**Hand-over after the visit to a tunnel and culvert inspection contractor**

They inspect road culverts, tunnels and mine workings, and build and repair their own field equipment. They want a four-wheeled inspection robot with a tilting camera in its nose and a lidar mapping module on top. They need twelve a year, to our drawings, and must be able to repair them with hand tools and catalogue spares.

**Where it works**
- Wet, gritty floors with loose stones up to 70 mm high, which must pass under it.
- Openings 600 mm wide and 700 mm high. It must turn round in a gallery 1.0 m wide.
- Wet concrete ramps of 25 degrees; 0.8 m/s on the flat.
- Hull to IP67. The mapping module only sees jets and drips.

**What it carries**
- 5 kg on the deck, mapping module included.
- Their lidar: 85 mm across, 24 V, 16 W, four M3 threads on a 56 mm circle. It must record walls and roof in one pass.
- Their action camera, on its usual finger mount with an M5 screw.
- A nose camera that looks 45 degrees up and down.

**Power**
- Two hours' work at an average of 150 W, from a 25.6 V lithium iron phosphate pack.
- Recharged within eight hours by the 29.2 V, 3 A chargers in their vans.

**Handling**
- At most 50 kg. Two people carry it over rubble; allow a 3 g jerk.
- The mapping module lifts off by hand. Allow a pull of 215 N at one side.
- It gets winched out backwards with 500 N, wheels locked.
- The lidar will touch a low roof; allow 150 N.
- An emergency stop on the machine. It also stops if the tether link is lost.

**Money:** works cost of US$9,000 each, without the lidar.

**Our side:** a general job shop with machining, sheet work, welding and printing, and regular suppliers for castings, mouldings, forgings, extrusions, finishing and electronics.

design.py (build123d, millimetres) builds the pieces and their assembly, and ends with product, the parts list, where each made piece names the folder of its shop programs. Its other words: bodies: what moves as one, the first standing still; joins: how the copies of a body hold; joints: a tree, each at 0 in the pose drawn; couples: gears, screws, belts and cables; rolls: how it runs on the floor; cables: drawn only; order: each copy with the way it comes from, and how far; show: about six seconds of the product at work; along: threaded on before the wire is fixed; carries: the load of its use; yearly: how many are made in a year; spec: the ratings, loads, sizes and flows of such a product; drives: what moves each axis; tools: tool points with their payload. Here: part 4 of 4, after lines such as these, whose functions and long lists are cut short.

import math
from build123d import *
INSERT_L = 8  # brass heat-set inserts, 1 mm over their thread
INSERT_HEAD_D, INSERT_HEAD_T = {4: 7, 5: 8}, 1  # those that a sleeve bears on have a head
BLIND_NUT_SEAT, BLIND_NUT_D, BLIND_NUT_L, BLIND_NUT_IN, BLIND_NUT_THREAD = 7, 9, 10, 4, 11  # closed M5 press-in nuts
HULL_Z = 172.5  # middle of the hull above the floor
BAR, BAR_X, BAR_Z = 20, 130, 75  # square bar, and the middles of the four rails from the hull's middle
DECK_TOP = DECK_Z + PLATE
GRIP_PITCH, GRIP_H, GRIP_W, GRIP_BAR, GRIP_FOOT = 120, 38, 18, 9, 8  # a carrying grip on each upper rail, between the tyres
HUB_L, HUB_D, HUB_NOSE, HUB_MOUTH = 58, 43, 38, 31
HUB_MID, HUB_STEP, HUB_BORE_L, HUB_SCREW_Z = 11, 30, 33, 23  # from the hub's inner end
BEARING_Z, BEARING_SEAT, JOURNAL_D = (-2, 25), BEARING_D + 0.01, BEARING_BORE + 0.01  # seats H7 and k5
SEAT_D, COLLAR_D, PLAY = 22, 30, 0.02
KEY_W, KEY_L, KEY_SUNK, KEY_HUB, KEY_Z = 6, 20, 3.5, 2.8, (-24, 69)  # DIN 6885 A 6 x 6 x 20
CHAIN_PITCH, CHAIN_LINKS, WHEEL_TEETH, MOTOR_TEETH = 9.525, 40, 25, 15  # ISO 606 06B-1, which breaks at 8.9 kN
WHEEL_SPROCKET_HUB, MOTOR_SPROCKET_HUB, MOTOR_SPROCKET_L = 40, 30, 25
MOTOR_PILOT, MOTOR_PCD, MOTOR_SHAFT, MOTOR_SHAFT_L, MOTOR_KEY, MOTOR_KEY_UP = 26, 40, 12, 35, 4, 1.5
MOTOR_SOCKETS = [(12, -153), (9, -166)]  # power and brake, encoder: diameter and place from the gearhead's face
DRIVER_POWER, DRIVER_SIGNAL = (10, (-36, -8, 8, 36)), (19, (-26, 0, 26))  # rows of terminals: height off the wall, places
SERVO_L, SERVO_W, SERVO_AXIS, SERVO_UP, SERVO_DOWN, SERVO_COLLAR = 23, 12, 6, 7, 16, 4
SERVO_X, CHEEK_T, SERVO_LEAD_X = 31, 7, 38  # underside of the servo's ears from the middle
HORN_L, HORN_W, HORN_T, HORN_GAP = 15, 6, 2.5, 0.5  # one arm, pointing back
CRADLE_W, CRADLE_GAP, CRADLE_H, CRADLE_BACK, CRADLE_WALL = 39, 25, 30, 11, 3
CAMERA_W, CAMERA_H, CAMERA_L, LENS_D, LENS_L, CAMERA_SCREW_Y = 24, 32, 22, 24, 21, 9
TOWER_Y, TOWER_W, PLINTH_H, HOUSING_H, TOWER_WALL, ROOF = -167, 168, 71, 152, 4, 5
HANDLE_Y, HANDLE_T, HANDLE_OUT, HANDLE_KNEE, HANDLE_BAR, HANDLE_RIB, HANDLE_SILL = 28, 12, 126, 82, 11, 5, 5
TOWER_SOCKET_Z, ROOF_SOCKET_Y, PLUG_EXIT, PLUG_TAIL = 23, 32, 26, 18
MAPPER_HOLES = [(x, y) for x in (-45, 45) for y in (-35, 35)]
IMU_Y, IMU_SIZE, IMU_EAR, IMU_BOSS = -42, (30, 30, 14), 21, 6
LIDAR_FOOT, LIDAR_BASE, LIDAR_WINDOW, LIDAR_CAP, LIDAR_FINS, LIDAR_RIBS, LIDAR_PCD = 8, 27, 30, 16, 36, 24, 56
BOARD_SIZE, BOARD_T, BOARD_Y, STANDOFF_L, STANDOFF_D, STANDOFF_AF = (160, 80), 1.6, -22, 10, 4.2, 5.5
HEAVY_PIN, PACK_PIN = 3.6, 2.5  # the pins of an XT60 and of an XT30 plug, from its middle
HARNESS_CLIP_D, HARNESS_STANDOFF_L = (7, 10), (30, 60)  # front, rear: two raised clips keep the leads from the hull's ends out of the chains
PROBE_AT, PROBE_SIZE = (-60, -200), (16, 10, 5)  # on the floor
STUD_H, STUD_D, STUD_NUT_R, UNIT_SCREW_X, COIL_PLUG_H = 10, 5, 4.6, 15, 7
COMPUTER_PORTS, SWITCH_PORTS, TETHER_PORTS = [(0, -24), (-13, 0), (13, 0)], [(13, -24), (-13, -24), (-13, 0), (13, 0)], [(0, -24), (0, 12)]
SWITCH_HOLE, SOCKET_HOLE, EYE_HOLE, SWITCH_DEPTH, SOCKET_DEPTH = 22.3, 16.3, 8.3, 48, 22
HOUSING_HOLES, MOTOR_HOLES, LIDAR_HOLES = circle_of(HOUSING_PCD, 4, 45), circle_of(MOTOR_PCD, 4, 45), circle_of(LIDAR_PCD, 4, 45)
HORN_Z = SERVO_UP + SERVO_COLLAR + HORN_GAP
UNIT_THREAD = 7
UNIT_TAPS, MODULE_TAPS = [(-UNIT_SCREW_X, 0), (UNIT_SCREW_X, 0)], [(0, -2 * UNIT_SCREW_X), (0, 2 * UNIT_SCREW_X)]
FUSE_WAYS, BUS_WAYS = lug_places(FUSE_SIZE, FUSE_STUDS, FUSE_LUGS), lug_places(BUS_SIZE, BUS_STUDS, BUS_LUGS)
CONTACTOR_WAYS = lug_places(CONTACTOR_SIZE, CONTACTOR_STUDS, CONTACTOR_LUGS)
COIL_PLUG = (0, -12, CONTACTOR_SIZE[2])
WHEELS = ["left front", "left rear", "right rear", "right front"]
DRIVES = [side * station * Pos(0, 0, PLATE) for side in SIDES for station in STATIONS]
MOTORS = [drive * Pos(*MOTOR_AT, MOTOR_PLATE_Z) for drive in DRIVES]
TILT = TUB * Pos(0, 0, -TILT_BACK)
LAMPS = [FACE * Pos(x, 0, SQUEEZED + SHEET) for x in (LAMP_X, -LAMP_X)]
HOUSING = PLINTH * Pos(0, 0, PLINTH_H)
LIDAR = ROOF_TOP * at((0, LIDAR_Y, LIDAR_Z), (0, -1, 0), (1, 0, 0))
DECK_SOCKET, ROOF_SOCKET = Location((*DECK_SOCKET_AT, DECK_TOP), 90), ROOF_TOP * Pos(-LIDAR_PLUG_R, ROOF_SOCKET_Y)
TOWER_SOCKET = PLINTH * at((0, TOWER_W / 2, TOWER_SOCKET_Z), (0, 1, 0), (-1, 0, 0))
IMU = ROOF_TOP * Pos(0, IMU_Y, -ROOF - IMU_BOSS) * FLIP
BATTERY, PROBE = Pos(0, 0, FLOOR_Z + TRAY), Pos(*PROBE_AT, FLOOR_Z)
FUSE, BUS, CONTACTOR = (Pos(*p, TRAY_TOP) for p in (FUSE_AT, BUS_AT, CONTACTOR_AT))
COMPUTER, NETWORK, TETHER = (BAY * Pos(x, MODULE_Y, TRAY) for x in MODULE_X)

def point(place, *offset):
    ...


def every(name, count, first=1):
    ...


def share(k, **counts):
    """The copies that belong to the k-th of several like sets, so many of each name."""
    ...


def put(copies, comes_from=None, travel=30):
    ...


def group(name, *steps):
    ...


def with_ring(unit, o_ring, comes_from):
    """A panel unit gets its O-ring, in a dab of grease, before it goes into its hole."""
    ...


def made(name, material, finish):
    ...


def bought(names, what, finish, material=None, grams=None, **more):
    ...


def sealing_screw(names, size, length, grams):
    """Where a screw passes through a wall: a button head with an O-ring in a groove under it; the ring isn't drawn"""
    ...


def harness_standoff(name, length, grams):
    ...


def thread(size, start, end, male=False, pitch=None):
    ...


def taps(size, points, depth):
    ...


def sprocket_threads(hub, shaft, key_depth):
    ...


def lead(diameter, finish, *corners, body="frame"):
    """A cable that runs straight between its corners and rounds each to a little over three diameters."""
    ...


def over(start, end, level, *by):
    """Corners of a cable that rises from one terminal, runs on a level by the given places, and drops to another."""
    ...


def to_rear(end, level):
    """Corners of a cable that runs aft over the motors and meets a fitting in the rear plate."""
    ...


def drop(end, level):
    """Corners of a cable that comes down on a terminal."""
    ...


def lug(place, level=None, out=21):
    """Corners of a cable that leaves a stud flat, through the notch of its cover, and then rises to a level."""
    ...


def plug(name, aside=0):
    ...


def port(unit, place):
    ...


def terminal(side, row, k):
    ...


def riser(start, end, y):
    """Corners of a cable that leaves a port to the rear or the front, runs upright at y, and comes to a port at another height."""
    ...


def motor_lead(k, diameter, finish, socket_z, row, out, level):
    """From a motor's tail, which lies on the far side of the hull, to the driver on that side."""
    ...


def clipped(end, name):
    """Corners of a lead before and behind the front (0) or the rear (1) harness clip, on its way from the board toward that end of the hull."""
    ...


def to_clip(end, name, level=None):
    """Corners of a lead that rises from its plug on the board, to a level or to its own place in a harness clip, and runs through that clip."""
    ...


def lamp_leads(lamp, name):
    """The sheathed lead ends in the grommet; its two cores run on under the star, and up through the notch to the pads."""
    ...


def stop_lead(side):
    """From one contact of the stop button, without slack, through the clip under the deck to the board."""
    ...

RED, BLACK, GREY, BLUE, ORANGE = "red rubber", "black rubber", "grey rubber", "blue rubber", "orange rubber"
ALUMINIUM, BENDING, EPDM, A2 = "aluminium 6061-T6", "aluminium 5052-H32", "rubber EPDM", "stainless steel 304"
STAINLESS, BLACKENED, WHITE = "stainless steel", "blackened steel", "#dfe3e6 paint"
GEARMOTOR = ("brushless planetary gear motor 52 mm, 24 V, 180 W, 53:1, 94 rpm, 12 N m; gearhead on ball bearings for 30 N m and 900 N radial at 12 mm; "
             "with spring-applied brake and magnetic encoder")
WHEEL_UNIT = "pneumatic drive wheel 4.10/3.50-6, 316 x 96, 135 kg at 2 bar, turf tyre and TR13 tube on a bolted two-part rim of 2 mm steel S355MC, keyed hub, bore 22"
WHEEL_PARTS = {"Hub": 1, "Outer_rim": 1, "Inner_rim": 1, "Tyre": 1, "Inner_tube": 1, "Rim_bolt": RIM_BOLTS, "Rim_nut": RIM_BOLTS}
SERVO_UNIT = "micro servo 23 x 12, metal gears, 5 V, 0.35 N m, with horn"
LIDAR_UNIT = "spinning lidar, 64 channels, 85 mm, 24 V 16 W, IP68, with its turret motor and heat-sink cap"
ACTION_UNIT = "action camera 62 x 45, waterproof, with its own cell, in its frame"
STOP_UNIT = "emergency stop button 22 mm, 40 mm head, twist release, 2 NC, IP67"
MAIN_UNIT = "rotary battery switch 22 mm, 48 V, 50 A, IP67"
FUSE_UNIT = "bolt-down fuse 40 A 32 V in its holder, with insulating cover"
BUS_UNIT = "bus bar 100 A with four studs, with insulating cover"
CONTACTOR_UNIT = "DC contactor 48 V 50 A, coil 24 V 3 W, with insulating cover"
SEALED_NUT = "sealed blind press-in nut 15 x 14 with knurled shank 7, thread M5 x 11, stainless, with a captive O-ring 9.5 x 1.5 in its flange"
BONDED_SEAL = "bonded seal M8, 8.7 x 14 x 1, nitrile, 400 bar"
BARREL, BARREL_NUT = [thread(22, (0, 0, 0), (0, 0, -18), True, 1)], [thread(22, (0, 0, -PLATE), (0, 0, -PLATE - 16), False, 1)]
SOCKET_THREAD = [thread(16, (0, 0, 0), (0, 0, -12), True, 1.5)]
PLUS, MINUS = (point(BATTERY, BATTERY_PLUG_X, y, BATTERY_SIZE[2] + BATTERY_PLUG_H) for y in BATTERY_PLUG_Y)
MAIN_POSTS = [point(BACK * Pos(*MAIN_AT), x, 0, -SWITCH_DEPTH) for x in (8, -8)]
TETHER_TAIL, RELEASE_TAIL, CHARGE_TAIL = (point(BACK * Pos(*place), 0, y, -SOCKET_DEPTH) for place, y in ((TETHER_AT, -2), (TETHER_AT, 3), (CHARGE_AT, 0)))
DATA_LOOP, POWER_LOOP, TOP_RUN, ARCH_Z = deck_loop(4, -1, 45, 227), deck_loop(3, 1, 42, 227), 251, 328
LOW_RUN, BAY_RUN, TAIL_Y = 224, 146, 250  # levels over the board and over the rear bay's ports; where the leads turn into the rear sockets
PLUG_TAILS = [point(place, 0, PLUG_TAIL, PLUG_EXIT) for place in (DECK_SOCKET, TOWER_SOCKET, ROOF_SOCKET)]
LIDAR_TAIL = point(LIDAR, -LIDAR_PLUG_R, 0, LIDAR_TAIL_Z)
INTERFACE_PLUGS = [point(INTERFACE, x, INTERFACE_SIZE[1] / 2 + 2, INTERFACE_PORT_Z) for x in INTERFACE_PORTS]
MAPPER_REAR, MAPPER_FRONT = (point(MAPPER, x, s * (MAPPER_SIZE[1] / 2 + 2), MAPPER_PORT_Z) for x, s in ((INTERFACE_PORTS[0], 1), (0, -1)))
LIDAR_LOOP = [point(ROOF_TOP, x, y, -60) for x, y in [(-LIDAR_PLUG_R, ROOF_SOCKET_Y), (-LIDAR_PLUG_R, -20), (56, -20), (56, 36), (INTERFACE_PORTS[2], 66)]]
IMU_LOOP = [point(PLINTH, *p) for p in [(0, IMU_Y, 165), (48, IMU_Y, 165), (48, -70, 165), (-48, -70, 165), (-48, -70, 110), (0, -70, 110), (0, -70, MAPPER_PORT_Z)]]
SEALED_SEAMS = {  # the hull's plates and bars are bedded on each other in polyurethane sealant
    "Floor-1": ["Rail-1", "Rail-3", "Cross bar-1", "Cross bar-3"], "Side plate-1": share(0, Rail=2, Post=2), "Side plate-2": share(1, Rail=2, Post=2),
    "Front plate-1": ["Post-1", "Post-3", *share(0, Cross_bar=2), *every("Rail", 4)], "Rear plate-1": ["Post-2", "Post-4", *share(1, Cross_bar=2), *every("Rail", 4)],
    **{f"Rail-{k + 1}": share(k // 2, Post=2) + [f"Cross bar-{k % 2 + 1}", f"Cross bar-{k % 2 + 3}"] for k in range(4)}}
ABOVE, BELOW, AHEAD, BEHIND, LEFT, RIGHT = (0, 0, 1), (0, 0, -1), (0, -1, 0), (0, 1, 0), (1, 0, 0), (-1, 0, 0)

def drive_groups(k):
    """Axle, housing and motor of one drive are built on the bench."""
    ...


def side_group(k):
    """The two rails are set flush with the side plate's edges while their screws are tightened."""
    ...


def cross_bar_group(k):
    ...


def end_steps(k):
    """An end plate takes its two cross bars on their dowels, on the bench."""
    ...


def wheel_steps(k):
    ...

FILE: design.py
def lamp_group(k):
    return group(f"lamp {k + 1}", put(share(k, Lamp_body=1)), put(share(k, Lead_grommet=1), BEHIND), put(f"Lamp LED-{k + 1}", AHEAD), put(share(k, Lamp_reflector=1), AHEAD),
                 put(f"Window O-ring-{k + 1}", AHEAD), put(share(k, Lamp_plate=1), BEHIND), put(share(k, Lamp_window=1), AHEAD), put(share(k, Window_screw=4), AHEAD),
                 put(f"Spigot O-ring-{k + 1}", BEHIND))


product = {
    "name": "Four-wheeled inspection robot with dome camera and lidar tower",
    "yearly": 12,
    "pieces": {
        **made("Rail", ALUMINIUM, "aluminium"), **made("Cross bar", ALUMINIUM, "aluminium"), **made("Post", ALUMINIUM, "aluminium"),
        **made("Side plate", ALUMINIUM, "aluminium"), **made("Floor", ALUMINIUM, "aluminium"), **made("Deck", ALUMINIUM, "aluminium"),
        **made("Front plate", ALUMINIUM, "aluminium"), **made("Rear plate", ALUMINIUM, "aluminium"), **made("Corner plate", ALUMINIUM, "aluminium"),
        **made("Hatch", ALUMINIUM, "aluminium"), **made("Deck gasket", "foam", "black foam"), **made("Hatch gasket", "foam", "black foam"),
        **made("Dome gasket", EPDM, BLACK), **made("Lamp gasket", EPDM, BLACK),
        **made("Axle housing", ALUMINIUM, "aluminium"), **made("Axle", "stainless steel 303", STAINLESS), **made("Dirt ring", ALUMINIUM, "aluminium"),
        **made("Motor plate", ALUMINIUM, "aluminium"), **made("Motor spacer", ALUMINIUM, "aluminium"), **made("Hub washer", "stainless steel 303", STAINLESS),
        **made("Wear sleeve", "stainless steel 420", STAINLESS),
        **made("Dome ring", ALUMINIUM, "aluminium"), **made("Camera tub", "PA12", "white plastic"), **made("Camera cradle", "PA12", "black plastic"),
        **made("Lamp plate", ALUMINIUM, "aluminium"), **made("Lamp body", ALUMINIUM, "black anodised"), **made("Lamp window", "acrylic", "clear"),
        **made("Camera bracket", BENDING, "black paint"), **made("Camera foot", "PA12", "black plastic"),
        **made("Battery tray", BENDING, "aluminium"), **made("Board tray", BENDING, "aluminium"), **made("Computer tray", BENDING, "aluminium"),
        **made("Tower tray", BENDING, "aluminium"), **made("Pillar", ALUMINIUM, "aluminium"), **made("Battery pad", "foam", "dark grey foam"),
        **made("Control board", "FR4", "green plastic"),
        **made("Plinth", "PETG", "black plastic"), **made("Housing", "PETG", "#ff7a0d plastic"), **made("Pedestal", "ASA", "black plastic"),
        **made("Housing gasket", "foam", "dark grey foam"), **made("Backplate", ALUMINIUM, "black anodised"), **made("Tower base", ALUMINIUM, "black anodised"),
        **made("Handle sleeve", "stainless steel 303", STAINLESS), **made("Roof sleeve", "stainless steel 303", STAINLESS),

        # Each tyre carries 11 kg, and is run at 1 bar.
        **bought("Tyre", WHEEL_UNIT, BLACK, "rubber", 1100), **bought("Inner tube", WHEEL_UNIT, BLACK, "butyl rubber", 200, flexible=True),
        **bought("Outer rim, Inner rim", WHEEL_UNIT, WHITE, "structural steel S355", 520),
        **bought("Hub", WHEEL_UNIT, WHITE, "mild steel S235", 320, threads=[thread(6, (SEAT_D / 2 + KEY_HUB, 0, HUB_SCREW_Z), (HUB_D / 2, 0, HUB_SCREW_Z))]),
        **bought("Rim bolt", WHEEL_UNIT, "zinc steel", "steel", 5.4, threads=[thread(6, (0, 0, 0), (0, 0, -12), True)]),
        **bought("Rim nut", WHEEL_UNIT, "zinc steel", "steel", 2.8, threads=[thread(6, (0, 0, 0), (0, 0, 6))]),
        **bought("Gearhead", GEARMOTOR, "steel", "steel", 720, threads=taps(5, MOTOR_HOLES, -12)), **bought("Drive motor", GEARMOTOR, "black paint", "steel and copper", 750),
        **bought("Brake and encoder", GEARMOTOR, "dark grey paint", "steel", 180), **bought("Gearhead shaft", GEARMOTOR, "steel", "steel C45", 55),
        **bought("Wheel sprocket", "sprocket 06B-1, 25 teeth, bore 22, keyway", "blackened steel", "steel C45", 305, threads=sprocket_threads(WHEEL_SPROCKET_HUB, SEAT_D, KEY_HUB)),
        **bought("Motor sprocket", "sprocket 06B-1, 15 teeth, bore 12, keyway, hardened teeth", "blackened steel", "steel C45", 145,
                 threads=sprocket_threads(MOTOR_SPROCKET_HUB, MOTOR_SHAFT, MOTOR_KEY_UP + 0.3)),
        **bought("Chain", "roller chain 06B-1, simplex, 40 pitches, greased, with connecting link", "steel", "steel", 156),
        **bought("Bearing inner ring, Bearing outer ring", "BEARING 6005", "steel"),
        **bought("Circlip", "bore circlip DIN 472 47 x 1.75, groove 49.5 x 1.85", "blackened spring steel", "spring steel", 6.5, flexible=True),
        **bought("Shaft seal", "rotary shaft seal 28 x 40 x 7, type A, nbr, stainless spring", BLACK, "rubber", 9.9),
        **bought("Sprocket key, Hub key", "parallel key DIN6885 A 6 x 6 x 20, stainless A4", STAINLESS, "stainless steel 316", 5.3),
        **bought("Housing O-ring", "ORING 76x2", BLACK), **bought("Window O-ring, Sleeve O-ring", "ORING 22x1.5", BLACK), **bought("Spigot O-ring", "ORING 9.5x1.5", BLACK),
        **bought("Bonded seal ring", BONDED_SEAL, "zinc steel", "zinc steel", 0.51), **bought("Bonded seal lip", BONDED_SEAL, "black", "rubber", 0.036),
        **bought("Lead grommet", "silicone sleeve grommet 5 x 3 x 10", BLACK, "silicone", 0.15),
        **bought("Grip", "bridge handle, 120 centres, die-cast aluminium, for M5 socket screws, 1500 N", "black paint", "aluminium A380", 85),
        **bought("Cable clip, Deck clip", "self-adhesive cable clip 22 x 20 x 14, nylon", "black plastic", "PA6", 2),
        **bought("Loop clip", "nylon P-clip 7 mm, 10 wide, M4, black", "black plastic", "PA6", 0.7, flexible=True), **bought("Loop clip washer, Harness clip washer", "ISO7089 M4", STAINLESS),
        **bought("Front harness clip", "nylon P-clip 7 mm, 10 wide, M4, black", "black plastic", "PA6", 0.7, flexible=True),
        **bought("Rear harness clip", "nylon P-clip 10 mm, 10 wide, M4, black", "black plastic", "PA6", 0.85, flexible=True),
        **bought("Motor driver", "dual brushless motor driver 24 V, 2 x 20 A, with encoder inputs, brake terminals and a 24 V hardware enable", "#30508c paint", "aluminium", 230),
        **bought("Dome", "acrylic camera dome 96 mm with a flange 120", "clear", "acrylic", 45),
        **bought("Dome camera", "USB camera module 1080p, 5 V 1 W, with wide-angle lens", "black plastic", "plastic and glass", 30, threads=taps(2, [(0, -CAMERA_SCREW_Y), (0, CAMERA_SCREW_Y)], 5)),
        **bought("Servo case", SERVO_UNIT, "black plastic", "aluminium", 19),
        **bought("Servo output", SERVO_UNIT, "aluminium", "aluminium", 1, threads=[thread(2, (0, 0, HORN_Z + HORN_T), (0, 0, HORN_Z + HORN_T - 6))]),
        **bought("Lamp LED", "white LED 12 V 0.7 A with its current regulator, on a 20 mm star", "#f5efc8 plastic", "aluminium", 2),
        **bought("Lamp reflector", "LED reflector 22 mm, 80 degrees", "chrome", "PC", 2),
        **bought("Action camera", ACTION_UNIT, "#45494e plastic", "plastic", 92), **bought("Action camera lens", ACTION_UNIT, "black plastic", "glass", 2),
        **bought("Action camera frame", ACTION_UNIT, "black plastic", "PC", 12),
        **bought("Lidar base", LIDAR_UNIT, "aluminium", "aluminium", 190, threads=taps(3, LIDAR_HOLES, 8)), **bought("Lidar window", LIDAR_UNIT, "#0c2226 plastic", "PC", 20),
        **bought("Lidar cap", LIDAR_UNIT, "aluminium", "aluminium", 110), **bought("Lidar turret", LIDAR_UNIT, "black plastic", "aluminium and glass", 130),
        **bought("Battery", "LiFePO4 battery pack 25.6 V 15 Ah, 50 A, with protection board and thermistor", "#2a6fb5 plastic", "cells in a plastic case", 3000),
        **bought("Main fuse", FUSE_UNIT, "black plastic", "PA6", 45, threads=taps(3, UNIT_TAPS, UNIT_THREAD)), **bought("Fuse cover", FUSE_UNIT, "red plastic", "PA6", 4),
        **bought("Bus bar", BUS_UNIT, "black plastic", "PA6 and brass", 50, threads=taps(3, UNIT_TAPS, UNIT_THREAD)), **bought("Bus bar cover", BUS_UNIT, "black plastic", "PA6", 3.5),
        **bought("Contactor", CONTACTOR_UNIT, "grey plastic", "PA6 and copper", 110, threads=taps(3, UNIT_TAPS, UNIT_THREAD)),
        **bought("Contactor cover", CONTACTOR_UNIT, "red plastic", "PA6", 2.5),
        **bought("Computer", "single-board computer 5 V 7 W in a metal case", "dark grey paint", "aluminium", 110, threads=taps(3, MODULE_TAPS, UNIT_THREAD)),
        **bought("Network switch", "five-port gigabit Ethernet switch 24 V 2 W, one port with power over Ethernet", "dark grey paint", "aluminium", 80, threads=taps(3, MODULE_TAPS, UNIT_THREAD)),
        **bought("Tether interface", "twisted-pair Ethernet tether interface 2 W, fed through its network lead", "dark grey paint", "aluminium", 70, threads=taps(3, MODULE_TAPS, UNIT_THREAD)),
        **bought("Mapping computer", "fanless mapping computer 24 V 12 W", "dark grey paint", "aluminium", 450, threads=taps(3, MAPPER_HOLES, UNIT_THREAD)),
        **bought("Lidar interface", "lidar interface box 24 V 2 W, with Ethernet and power outputs", "grey plastic", "ABS", 75),
        **bought("Inertial unit", "inertial measurement unit, USB, 5 V 0.5 W", "#d0661a paint", "aluminium", 25),
        **bought("Leak probe", "self-adhesive leak probe, two contacts under a sponge", "blue plastic", "ABS", 1),
        **bought("Stop button", STOP_UNIT, "red plastic", "PA6", 30, threads=BARREL), **bought("Stop contacts", STOP_UNIT, "grey plastic", "PA6", 30, threads=BARREL_NUT),
        **bought("Main switch", MAIN_UNIT, "black plastic", "PA6", 25, threads=BARREL), **bought("Main switch contacts", MAIN_UNIT, "black plastic", "PA6", 60, threads=BARREL_NUT),
        **bought("Tether socket", "sealed panel socket M16, 4 pins, 5 A, IP68", "nickel", "brass", 25, threads=SOCKET_THREAD),
        **bought("Charge socket", "sealed panel socket M16, 2 pins, 10 A, IP68", "nickel", "brass", 25, threads=SOCKET_THREAD),
        **bought("Charge cap", "push-on sealing cap for a panel socket, silicone", BLACK, "silicone", 2),
        **bought("Deck socket", "sealed hybrid panel socket M16, Ethernet and 24 V 6 A, IP68, with a keyed plug on its inside", "nickel", "brass", 25, threads=SOCKET_THREAD),
        **bought("Tower socket, Roof socket", "sealed hybrid panel socket M16, Ethernet and 24 V 6 A, IP68", "nickel", "brass", 25, threads=SOCKET_THREAD),
        **bought("Tower plug, Lidar plug", "angled hybrid cable plug, push-pull latch, Ethernet and 24 V 6 A", "black plastic", "PA6", 20),
        **bought("Vent", "membrane vent and leak-test plug M16, IP68", "black plastic", "PA6", 6, threads=SOCKET_THREAD),
        **bought("Panel O-ring", "ORING 17x1.5", BLACK), **bought("Barrel O-ring", "ORING 24x1.5", BLACK),
        **bought("Panel nut, Socket nut", "lock nut M16 x 1.5", "nickel", "brass", 5, threads=[thread(16, (0, 0, 0), (0, 0, 4), False, 1.5)]),
        **bought("Towing eye", "eye bolt DIN580 M8, 140 kg, stainless A2", STAINLESS, A2, 50, threads=[thread(8, (0, 0, 0), (0, 0, -13), True)]),

        # Screws without a lock nut go in with a medium thread locker that spares plastics; it also seals the driver screws in the side plates.
        **bought("Corner screw", "ISO7380 M5x20", BLACKENED, A2), **bought("Bracket screw", "ISO7380 M5x16", BLACKENED, A2), **bought("Lamp plate screw", "ISO7380 M5x12", BLACKENED, A2),
        **bought("Side screw, Deck screw, Hatch screw, Rear screw", "ISO7380 M5x16", STAINLESS),
        **bought("Floor screw, Housing screw, Board tray screw", "ISO7380 M5x12", STAINLESS),
        **sealing_screw("Standoff screw", 3, 8, 0.6), **sealing_screw("Dome screw", 3, 12, 0.8), **sealing_screw("Pedestal screw, Pillar screw", 5, 16, 3.1), **sealing_screw("Spacer screw", 6, 16, 4.5),
        **bought("Deck end screw, Motor screw", "ISO10642 M5x16", STAINLESS), **bought("Base screw", "ISO10642 M4x12", STAINLESS), **bought("Mapping computer screw", "ISO10642 M3x8", STAINLESS),
        **bought("Tension screw", "ISO4017 M6x16", STAINLESS), **bought("Hub screw", "ISO7380 M6x16", STAINLESS),
        **bought("Driver screw, Loop clip screw, Harness standoff screw, Harness clip screw", "ISO7380 M4x8", STAINLESS), **bought("Backplate screw", "ISO7380 M4x16", BLACKENED, A2),
        **bought("Tub screw, Board screw, Computer tray screw", "ISO7380 M3x6", STAINLESS),
        **bought("Switchgear screw, Module screw, Tower tray screw, Inertial unit screw", "ISO7380 M3x8", STAINLESS),
        **bought("Interface screw, Lidar screw", "ISO7380 M3x12", STAINLESS), **bought("Foot screw", "ISO7380 M3x16", STAINLESS),
        **bought("Horn screw, Camera screw", "ISO4762 M2x6", STAINLESS), **bought("Window screw", "ISO4762 M2.5x20", BLACKENED, A2),
        **bought("Handle screw", "ISO4762 M4x20", STAINLESS), **bought("Mount screw", "ISO4762 M5x20", STAINLESS),
        **bought("Grip screw", "ISO4762 M5x25", STAINLESS), **bought("Tower screw", "ISO4762 M5x80", STAINLESS),
        **bought("Lock screw", "ISO4017 M6x10", STAINLESS), **bought("Servo screw", "TAPPING 2.2x9.5", STAINLESS),
        **bought("Wheel sprocket screw, Motor sprocket screw", "ISO4026 M5x6", "blackened steel"),
        **bought("Foot nut, Interface nut", "ISO10511 M3", STAINLESS), **bought("Eye nut", "ISO4032 M8", STAINLESS), **bought("Mount nut", "DIN1587 M5", STAINLESS),
        **bought("Tension washer", "ISO7089 M6", STAINLESS), **bought("Tower washer", "large or penny washer ISO7093 M5, 15 x 1, stainless A2", STAINLESS, A2, 1.2),
        **bought("Backplate washer", "large or penny washer ISO7093 M4, 12 x 1, stainless A2", BLACKENED, A2, 0.8),
        **bought("Deck stop", "aluminium round spacer M5 x 2, plain, outside 8", "aluminium", "aluminium", 0.15),
        **bought("Hatch stop", "aluminium round spacer M5 x 2, plain, outside 10", "aluminium", "aluminium", 0.3),
        **bought("Tower sleeve", "aluminium round spacer M5 x 65, plain, outside 8", "aluminium", "aluminium", 5),
        **bought("Dowel", "ISO2338 4x20", STAINLESS), **bought("Cross dowel", "ISO2338 4x12", STAINLESS), **bought("Pivot pin", "ISO2338 4x16", STAINLESS),
        **bought("Plinth insert, Roof insert", "INSERT M3x6", "brass"), **bought("Base insert", "INSERT M4x8", "brass"),
        **bought("Handle insert", "heat-set insert M4 x 9 with a head 7 x 1, knurled brass", "brass", "brass", 0.7, threads=taps(4, [(0, 0)], -INSERT_HEAD_T - INSERT_L)),
        **bought("Pedestal insert", "heat-set insert M5 x 9 with a head 8 x 1, knurled brass", "brass", "brass", 0.85, threads=taps(5, [(0, 0)], -INSERT_HEAD_T - INSERT_L)),
        **bought("Board standoff", "STANDOFF M3x10", "zinc steel"),
        **bought("Floor standoff", "hexagon standoff M3 x 10, female-female, 5.5 across flats, brass", "brass", "brass", 1.76,
                 threads=[thread(3, (0, 0, end), (0, 0, STANDOFF_L / 2)) for end in (0, STANDOFF_L)]),
        **harness_standoff("Front harness standoff", HARNESS_STANDOFF_L[0], 9.2), **harness_standoff("Rear harness standoff", HARNESS_STANDOFF_L[1], 20),
        **bought("Deck nut, Front plate nut", SEALED_NUT, STAINLESS, "stainless steel 303", 6.6, threads=[thread(5, (0, 0, BLIND_NUT_IN), (0, 0, BLIND_NUT_IN - BLIND_NUT_THREAD))]),
        **bought("Deck nut O-ring, Front nut O-ring", SEALED_NUT, BLACK, "rubber NBR", 0.07),
    },
    "bodies": {
        "frame": ["Floor-1"],
        **{f"{name} wheel": share(k, Axle=1, Bearing_inner_ring=2, Wear_sleeve=1, Dirt_ring=1, Sprocket_key=1, Hub_key=1, Wheel_sprocket=1, Wheel_sprocket_screw=2,
                                  Hub_washer=1, Hub_screw=1, Lock_screw=1, **WHEEL_PARTS) + [f"Sleeve O-ring-{k + 1}"] for k, name in enumerate(WHEELS)},
        **{f"{name} pinion": share(k, Gearhead_shaft=1, Motor_sprocket=1, Motor_sprocket_screw=2) for k, name in enumerate(WHEELS)},
        "camera": ["Camera cradle-1", "Servo output-1", "Horn screw-1", "Dome camera-1", *every("Camera screw", 2)],
        "turret": ["Lidar turret-1"],
    },
    "joins": [
        *[[f"Bearing inner ring-{k + 1}", f"Axle-{k // 2 + 1}", "press"] for k in range(8)],
        *[share(k, Shaft_seal=1, Axle_housing=1) + ["press"] for k in range(4)],
        *[[f"{pin}-{k + 1}", f"{bar}-{k // 2 + 1}", "press"] for pin, bar in (("Dowel", "Rail"), ("Cross dowel", "Cross bar")) for k in range(8)],
        # The knurled inserts are melted in with a hot iron, and the board's standoffs are clinched
        *[[copy, host, "press"] for name, count, host in [("Plinth insert", 4, "Plinth-1"), ("Base insert", 4, "Plinth-1"), ("Roof insert", 2, "Housing-1"), ("Handle insert", 4, "Housing-1"),
                                                          ("Pedestal insert", 2, "Pedestal-1"), ("Board standoff", 6, "Board tray-1"),
                                                          ("Deck nut", 12, "Deck-1"), ("Front plate nut", 4, "Front plate-1")] for copy in every(name, count)],
        ["Fuse cover-1", "Main fuse-1", "press"], ["Bus bar cover-1", "Bus bar-1", "press"], ["Contactor cover-1", "Contactor-1", "press"],
        *[[f"Cable clip-{k + 1}", f"Rail-{2 * (k // 2) + 2}", "glue"] for k in range(4)], ["Deck clip-1", "Deck-1", "glue"],
        *[[f"Lamp LED-{k}", f"Lamp body-{k}", "glue"] for k in (1, 2)],  # thermal adhesive
        *[[f"Lead grommet-{k}", f"Lamp body-{k}", "glue"] for k in (1, 2)],  # potted in silicone with the lead, which it relieves
        *[[plate, bar, "glue"] for plate, bars in SEALED_SEAMS.items() for bar in bars],
        ["Battery pad-1", "Board tray-1", "glue"], ["Leak probe-1", "Floor-1", "glue"],
        *[[sleeve, "Plinth-1", "glue"] for sleeve in every("Tower sleeve", 4) + every("Handle sleeve", 4)],  # epoxy
        *[[sleeve, "Housing-1", "glue"] for sleeve in every("Roof sleeve", 2)], ["Backplate-1", "Pedestal-1", "glue"],  # epoxy
        ["Pivot pin-1", "Camera tub-1", "glue"],  # a spot of silicone, which lets it be drawn again
        ["Action camera lens-1", "Action camera-1", "glue"],
        ["Action camera frame-1", "Camera foot-1", "clamp"],  # the mount screw draws the foot's fingers onto the frame's
        # A plug's push-pull latch holds it and lets go by hand
        ["Tower plug-1", "Deck socket-1", "press"], ["Tower plug-2", "Tower socket-1", "press"], ["Lidar plug-1", "Roof socket-1", "press"],
        ["Charge cap-1", "Charge socket-1", "press"],
    ],
    "joints": [
        *[{"name": name, "type": "hinge", "on": "frame", "moves": f"{name} wheel", "at": point(drive, 0, 0, BEARING_Z[1]), "axis": LEFT} for name, drive in zip(WHEELS, DRIVES)],
        *[{"name": f"{name} motor", "type": "hinge", "on": "frame", "moves": f"{name} pinion", "at": point(place), "axis": LEFT} for name, place in zip(WHEELS, MOTORS)],
        {"name": "camera tilt", "type": "hinge", "on": "frame", "moves": "camera", "at": point(TILT), "axis": LEFT, "range": [-45, 45]},
        {"name": "lidar spin", "type": "hinge", "on": "frame", "moves": "turret", "at": point(LIDAR, 0, 0, LIDAR_BASE - 10), "axis": AHEAD},
    ],
    "couples": [{"follows": f"{name} motor", "drive": name, "ratio": WHEEL_TEETH / MOTOR_TEETH, "between": share(k, Motor_sprocket=1, Wheel_sprocket=1), "belt": f"Chain-{k + 1}"}
                for k, name in enumerate(WHEELS)],
    # A gearmotor could give 19 N m at the wheel all day; its driver limits the current to the torques below.
    # At the peak the gearhead gives 16 N m, and the chain pulls 684 N at 13 mm from its face.
    "drives": [
        *[{"joint": name, "by": share(k, Gearhead=1, Gearhead_shaft=1), "rated": 13, "peak": 26, "speed": 340, "brake": True} for k, name in enumerate(WHEELS)],
        {"joint": "camera tilt", "by": ["Servo case-1", "Servo output-1"], "rated": 0.12, "peak": 0.35, "speed": 60},
        {"joint": "lidar spin", "by": ["Lidar base-1", "Lidar turret-1"], "rated": 0.02, "peak": 0.04, "speed": 3600},
    ],
    "rolls": {"along": AHEAD, "wheels": [[name, f"Tyre-{k + 1}"] for k, name in enumerate(WHEELS)]},  # it also turns, by running its sides at different speeds
    "tools": [{"on": "Deck-1", "at": (0, 160, DECK_TOP), "payload_kg": 5}],
    "carries": [{"on": ["Deck-1"], "newtons": 50}],

    # Rails, all from the 25.6 V 15 Ah battery through the 40 A fuse and the main switch; the minus returns by the bus bar.
    # Whatever only that fuse guards is 6 mm2 wire, and comes to the board by XT60 plugs; the short charge lead is 2.5 mm2 silicone wire with an XT30 plug.
    # A blade fuse stands behind each. Fuse, bus bar and contactor each have a cover, so no stud lies bare under the hatch.
    #   Drive, 25.6 V, 22 A rated and 44 A for seconds: contactor, then the two drivers. The board charges this rail through 22 ohms before the contactor closes,
    #   and reads it (2 A fuse): if it stays up with the coil off, the contacts have welded, and the robot won't start.
    #   Logic, 25.6 V, 3.8 A behind a 5 A fuse, taken ahead of the contactor. A 2 A blade fuse guards the stop line, 0.95 A. Resettable fuses guard
    #   the tower, 1.4 A, and the network switch, 0.2 A, which feeds the tether interface.
    #   12 V 2 A from the board: the two lamps, 0.7 A each, by their own leads.
    #   5 V 2 A from the board: the computer, which feeds the dome camera by USB.  5 V 2 A: microcontroller, leak probe and tilt servo.
    #   Charge, 29.2 V 3 A: from the capped socket through a blocking diode and a 5 A fuse on the board to the main fuse's outer stud, on the battery's side
    #   of the main switch. Switched off, the robot stays dead and the pack takes all 3 A. The socket's pins are dead without a charger.
    #   Release, 24 V 0.8 A from the tether's second pair: joins the stop line ahead of the stop button, by its own fuse and diode, and opens the brakes by its own
    #   switch, so that a dead robot rolls when it is towed. While it is on, a transistor holds the contactor off, and the controller reads it.
    # Each motor and its brake hang on one orange lead (1.5 mm2, 12 A peak), its encoder on a grey one; both go to the driver beside the motor's tail.
    # Each driver has a grey lead from the board with its commands, its hardware enable and the switched 24 V of its two brakes.
    # The stop line runs through both contacts of the stop button in turn, and is the only feed of the contactor's coil (0.13 A), the precharge, the drivers' enables
    # and the brakes' coils (0.8 A). So either contact cuts the drives and closes the brakes, also under tow.
    # Lidar and inertial unit report to the mapping computer; the lidar interface passes power and Ethernet between them and the tower's socket.
    # The housing's leads lie in loops, so that it lifts before they are unplugged. So do the deck socket's, whose loop is tied too short to reach a chain.
    # The thin leads from each end of the hull are gripped by a harness clip, and are too short from there to reach a chain; the camera's has slack for its tilt.
    # The stop button's leads end in the only five-way plug; they are unplugged through the hatch, and lift with the deck.
    "cables": [
        lead(5, RED, *lug(FUSE * FUSE_WAYS["battery"], 236), *drop(PLUS, 236)),
        lead(5, RED, *lug(FUSE * FUSE_WAYS["switch"], 236), *to_rear(MAIN_POSTS[0], 236)),
        lead(4, RED, *lug(FUSE * FUSE_WAYS["charger"], 240, 40), (43, 48, 240), (42, 10, 240), *drop(plug("pack", PACK_PIN), 240)),
        lead(5, RED, *lug(CONTACTOR * CONTACTOR_WAYS["switch"], 246), *to_rear(MAIN_POSTS[1], 246)),
        lead(5, RED, *lug(CONTACTOR * CONTACTOR_WAYS["left driver"], out=28), *drop(terminal(0, DRIVER_POWER, 1), 226)),
        lead(5, RED, *lug(CONTACTOR * CONTACTOR_WAYS["right driver"], 246), (-75, 21, 246), *drop(terminal(1, DRIVER_POWER, 1), 226)),
        lead(5, RED, *lug(CONTACTOR * CONTACTOR_WAYS["supply"], 252, 24), *drop(plug("supply", HEAVY_PIN), 252)),
        lead(5, RED, *lug(CONTACTOR * CONTACTOR_WAYS["precharge"], 252), *drop(plug("drive", HEAVY_PIN), 252)),
        lead(5, BLACK, *lug(BUS * BUS_WAYS["battery"], 234), *drop(MINUS, 234)),
        lead(5, BLACK, *lug(BUS * BUS_WAYS["left driver"], 234), (55, 15.5, 234), *drop(terminal(0, DRIVER_POWER, 2), 234)),
        lead(5, BLACK, *lug(BUS * BUS_WAYS["right driver"], 234), *drop(terminal(1, DRIVER_POWER, 2), 234)),
        lead(5, BLACK, *lug(BUS * BUS_WAYS["board"], 240), *drop(plug("supply", -HEAVY_PIN), 240)),
        lead(3, GREY, *over(point(CONTACTOR, *COIL_PLUG[:2], COIL_PLUG[2] + COIL_PLUG_H), plug("coil"), 229)),
        stop_lead(-1), stop_lead(1),
        lead(4, RED, *to_clip(1, "charge", TOP_RUN + 8), (CHARGE_TAIL[0], TAIL_Y, CHARGE_TAIL[2]), CHARGE_TAIL),
        lead(3, RED, *to_clip(1, "release", TOP_RUN), (RELEASE_TAIL[0], TAIL_Y, RELEASE_TAIL[2]), RELEASE_TAIL),
        lead(2, BLUE, *to_clip(0, "leak"), (-26, -150, 200), *drop(point(PROBE, 0, 0, PROBE_SIZE[2]), 100)),
        *[lead(4, GREY, *over(plug(name), terminal(side, DRIVER_SIGNAL, 1), 220)) for side, name in enumerate(("left driver", "right driver"))],
        *[motor_lead(k, 6, ORANGE, MOTOR_SOCKETS[0][1], DRIVER_POWER, 21, 226) for k in range(4)],
        *[motor_lead(k, 4, GREY, MOTOR_SOCKETS[1][1], DRIVER_SIGNAL, 15, 222) for k in range(4)],
        *lamp_leads(LAMPS[0], "left lamp"), *lamp_leads(LAMPS[1], "right lamp"),
        lead(3, BLACK, *to_clip(0, "servo"), (SERVO_LEAD_X, -200, HULL_Z), point(TILT, SERVO_LEAD_X, 0, SERVO_AXIS - SERVO_L)),
        lead(3, BLACK, point(TILT, 0, 0, -CRADLE_BACK), (0, -185, HULL_Z), (0, -185, LOW_RUN), *clipped(0, "camera")[::-1], (-7, -30, LOW_RUN), (-7, 0, TOP_RUN),
             *clipped(1, "camera"), *drop(port(COMPUTER, COMPUTER_PORTS[2]), BAY_RUN), body="camera"),
        lead(4, GREY, *to_clip(1, "computer", TOP_RUN), *drop(port(COMPUTER, COMPUTER_PORTS[1]), BAY_RUN)),
        lead(3, RED, *to_clip(1, "network", TOP_RUN), *drop(port(NETWORK, SWITCH_PORTS[3]), BAY_RUN)),
        lead(4, BLUE, *over(port(COMPUTER, COMPUTER_PORTS[0]), port(NETWORK, SWITCH_PORTS[0]), 146)),
        lead(4, BLUE, *over(port(NETWORK, SWITCH_PORTS[1]), port(TETHER, TETHER_PORTS[0]), 146)),
        lead(4, GREY, port(TETHER, TETHER_PORTS[1]), (*port(TETHER, TETHER_PORTS[1])[:2], TETHER_TAIL[2]), TETHER_TAIL),
        lead(4, BLUE, *DATA_LOOP, (*DATA_LOOP[-1][:2], 218), (-13, -30, 218), (-13, 10, TOP_RUN + 5), *clipped(1, "data"), *drop(port(NETWORK, SWITCH_PORTS[2]), BAY_RUN)),
        lead(3, RED, *POWER_LOOP, (*POWER_LOOP[-1][:2], 212), *drop(plug("tower"), 212)),
        lead(5, BLUE, *over(point(DECK_SOCKET, 0, PLUG_TAIL + 17, PLUG_EXIT), PLUG_TAILS[1], ARCH_Z)[::-1], PLUG_TAILS[0]),
        lead(5, BLUE, *riser(point(TOWER_SOCKET, 0, 0, -SOCKET_DEPTH), INTERFACE_PLUGS[1], TOWER_Y + 45)),
        lead(5, BLUE, *riser(INTERFACE_PLUGS[0], MAPPER_REAR, TOWER_Y + 56)),
        lead(6, BLACK, *riser(LIDAR_TAIL, PLUG_TAILS[2], TOWER_Y + 70)),
        lead(6, BLACK, point(ROOF_SOCKET, 0, 0, -SOCKET_DEPTH), *LIDAR_LOOP, (*LIDAR_LOOP[-1][:2], INTERFACE_PLUGS[2][2]), INTERFACE_PLUGS[2]),
        lead(3, GREY, point(IMU, 0, 0, IMU_SIZE[2]), *IMU_LOOP, MAPPER_FRONT),
    ],
    "order": [
        *[step for k in range(4) for step in drive_groups(k)], side_group(0), side_group(1),
        group("board tray", put("Board tray-1"), put(every("Board standoff", 6), BELOW), put("Battery pad-1", BELOW), put(["Main fuse-1", "Bus bar-1", "Contactor-1"], ABOVE),
              put(every("Switchgear screw", 6), BELOW), put("Control board-1", ABOVE), put(every("Board screw", 6), ABOVE),
              put(["Front harness standoff-1", "Rear harness standoff-1"], ABOVE), put(every("Harness standoff screw", 2), BELOW)),
        group("computer tray", put("Computer tray-1"), put(["Computer-1", "Network switch-1", "Tether interface-1"], ABOVE), put(every("Module screw", 6), BELOW)),
        group("camera", put("Camera tub-1"), put("Camera cradle-1", AHEAD, 40), put(["Servo case-1", "Servo output-1"], LEFT, 50), put(every("Servo screw", 2), LEFT, 40),
              put("Horn screw-1", RIGHT, 80), put("Pivot pin-1", RIGHT, 50), put("Dome camera-1", AHEAD, 40), put(every("Camera screw", 2), BEHIND, 45)),
        lamp_group(0), lamp_group(1), *[cross_bar_group(k) for k in range(4)],
        group("front", put("Front plate-1"), put(every("Front plate nut", 4) + every("Front nut O-ring", 4), BEHIND), *end_steps(0), put("Dome gasket-1", BEHIND), put("Dome-1", BEHIND, 40), put("Dome ring-1", BEHIND),
              put(every("Dome screw", 6), AHEAD), put("@camera", BEHIND, 45), put(every("Tub screw", 4), BEHIND, 60), put(every("Lamp gasket", 2), AHEAD),
              put("@lamp 1", AHEAD), put("@lamp 2", AHEAD), put(every("Lamp plate screw", 4), AHEAD)),
        with_ring("Tether socket", "Panel O-ring-1", AHEAD), with_ring("Charge socket", "Panel O-ring-2", AHEAD), with_ring("Vent", "Panel O-ring-3", AHEAD),
        with_ring("Deck socket", "Panel O-ring-4", BELOW), with_ring("Tower socket", "Panel O-ring-5", AHEAD), with_ring("Roof socket", "Panel O-ring-6", BELOW),
        with_ring("Main switch", "Barrel O-ring-1", AHEAD), with_ring("Stop button", "Barrel O-ring-2", BELOW),
        group("rear", put("Rear plate-1"), put(["Bonded seal ring-1", "Bonded seal lip-1"], BEHIND), put("Towing eye-1", BEHIND),
              *[put(unit, BEHIND) for unit in ("@main switch", "@tether socket", "@charge socket", "@vent")],
              put(["Main switch contacts-1", *every("Panel nut", 3), "Eye nut-1"], AHEAD), put("Charge cap-1", BEHIND), *end_steps(1), put(every("Rear screw", 4), BEHIND)),
        group("deck", put("Deck-1"), put(every("Deck nut", 12) + every("Deck nut O-ring", 12), BELOW), put("@deck socket", ABOVE), put("@stop button", ABOVE),
              put(["Panel nut-4", "Stop contacts-1", "Deck clip-1"], BELOW)),
        group("action camera", put("Camera bracket-1"), put("Camera foot-1", ABOVE), put(every("Foot screw", 4), BELOW, 50), put(every("Foot nut", 4), ABOVE),
              put(["Action camera frame-1", "Action camera-1", "Action camera lens-1"], ABOVE), put("Mount screw-1", RIGHT), put("Mount nut-1", LEFT)),
        group("pedestal", put("Pedestal-1"), put(every("Pedestal insert", 2), BELOW), put("Backplate-1", ABOVE, 60), put(every("Backplate washer", 2), BEHIND),
              put(every("Backplate screw", 2), BEHIND), put(["Lidar base-1", "Lidar window-1", "Lidar cap-1", "Lidar turret-1"], AHEAD, 80), put(every("Lidar screw", 4), BEHIND)),
        group("housing", put("Housing-1"), put(every("Handle insert", 4) + every("Roof insert", 2) + every("Roof sleeve", 2), BELOW, 160),
              put("@roof socket", ABOVE), put("Socket nut-2", BELOW, 150), put("@pedestal", ABOVE), put(every("Pedestal screw", 2), BELOW, 170),
              put("Inertial unit-1", BELOW, 150), put(every("Inertial unit screw", 2), BELOW, 150), put("Lidar plug-1", ABOVE, 15)),
        group("tower base", put("Tower base-1"), put("Mapping computer-1", ABOVE), put(every("Mapping computer screw", 4), BELOW)),
        group("tower tray", put("Tower tray-1"), put("Lidar interface-1", ABOVE), put(every("Interface screw", 2), ABOVE), put(every("Interface nut", 2), BELOW)),
        group("tower", put("Plinth-1"), put(every("Plinth insert", 4) + every("Tower sleeve", 4), ABOVE, 80), put(every("Base insert", 4) + every("Handle sleeve", 4), BELOW, 80),
              put("@tower socket", BEHIND), put("Socket nut-1", AHEAD), put("Housing gasket-2", BELOW), put("@tower base", BELOW, 60), put(every("Base screw", 4), BELOW),
              put("@tower tray", ABOVE), put(every("Tower tray screw", 4), ABOVE, 60), put("Housing gasket-1", ABOVE, 60), put("@housing", ABOVE, 60),
              put(every("Handle screw", 4), BELOW, 90)),
        # The floor screws are left a turn loose, and tightened once both ends sit on the rails' dowels.
        put("Floor-1"), put(every("Floor standoff", 4), ABOVE), put(every("Standoff screw", 4), BELOW), put("Leak probe-1", ABOVE),
        put("@side 1", LEFT, 250), put(every("Floor screw", 6, 7), BELOW), put("@side 2", RIGHT, 250), put(every("Floor screw", 6), BELOW),
        put("@computer tray", ABOVE, 200), put(every("Computer tray screw", 4), ABOVE, 200),
        put("@front", AHEAD, 80), put(share(1, Corner_screw=8), AHEAD), put("@rear", BEHIND, 60), put(share(3, Corner_screw=8), BEHIND), put(every("Floor screw", 4, 13), BELOW),
        put("Battery tray-1", ABOVE, 200), put(every("Pillar", 4), ABOVE, 200), put(every("Pillar screw", 4), BELOW),
        put("Battery-1", ABOVE, 200), put("@board tray", ABOVE, 100), put(every("Board tray screw", 4), ABOVE, 100),
        put("Loop clip-1", ABOVE, 100), put("Loop clip washer-1", ABOVE, 100), put("Loop clip screw-1", ABOVE, 100),  # with the harness
        put(["Front harness clip-1", "Rear harness clip-1"], ABOVE, 100), put(every("Harness clip washer", 2), ABOVE, 100), put(every("Harness clip screw", 2), ABOVE, 100),
        put(["Fuse cover-1", "Bus bar cover-1", "Contactor cover-1"], ABOVE, 100),
        put("Deck gasket-1", ABOVE), put(every("Deck stop", 16), ABOVE), put("@deck", ABOVE, 60), put(every("Deck screw", 8) + every("Deck end screw", 4), ABOVE),
        put(every("Grip", 2), ABOVE), put(every("Grip screw", 4), ABOVE, 60),
        put("Hatch gasket-1", ABOVE), put(every("Hatch stop", 8), ABOVE), put("Hatch-1", ABOVE), put(every("Hatch screw", 8), ABOVE),
        *[step for k in range(4) for step in wheel_steps(k)],
        put("@tower", ABOVE, 60), put(every("Tower washer", 4), ABOVE, 170), put(every("Tower screw", 4), ABOVE, 250), put("Tower plug-1", ABOVE), put("Tower plug-2", BEHIND),
        put("@action camera", AHEAD, 60), put(every("Bracket screw", 2), AHEAD),
    ],
    "show": [
        {"light": True, "move": {"lidar spin": 360}, "seconds": 0.6, "steady": True},
        {"light": True, "move": {"roll": 700, "lidar spin": 1440}, "seconds": 2},
        {"light": True, "move": {"camera tilt": -45, "lidar spin": 1800}, "seconds": 0.8},
        {"light": True, "move": {"camera tilt": 45, "lidar spin": 2520}, "seconds": 1.5},
        {"light": True, "move": {"roll": 0, "camera tilt": 0, "lidar spin": 3600}, "seconds": 2},
    ],
    "spec": {"size": [509, 728, 630], "volts": 25.6, "watts": 150, "run_hours": 2,
             "grams": 40000,
             "ip": 67,  # of the hull; the tower is sealed against jets and drips only
             "loads": [{"on": "Housing-1", "newtons": 215, "way": ABOVE, "at": point(HOUSING, 105, HANDLE_Y, 115)},  # a hard pull on one of the handles, which are there to lift the tower off
                       {"on": "Grip-1", "newtons": 660, "way": ABOVE, "at": (BAR_X, 0, DECK_TOP + GRIP_H - GRIP_BAR)},  # carried by the two grips, with a jerk of 3 g
                       {"on": "Towing eye-1", "newtons": 500, "way": BEHIND},  # winched out, even with locked wheels
                       {"on": "Lidar cap-1", "newtons": 150, "way": BEHIND},  # it drives into a low roof
                       {"joint": WHEELS[0], "newton_metres": 26}]},
}
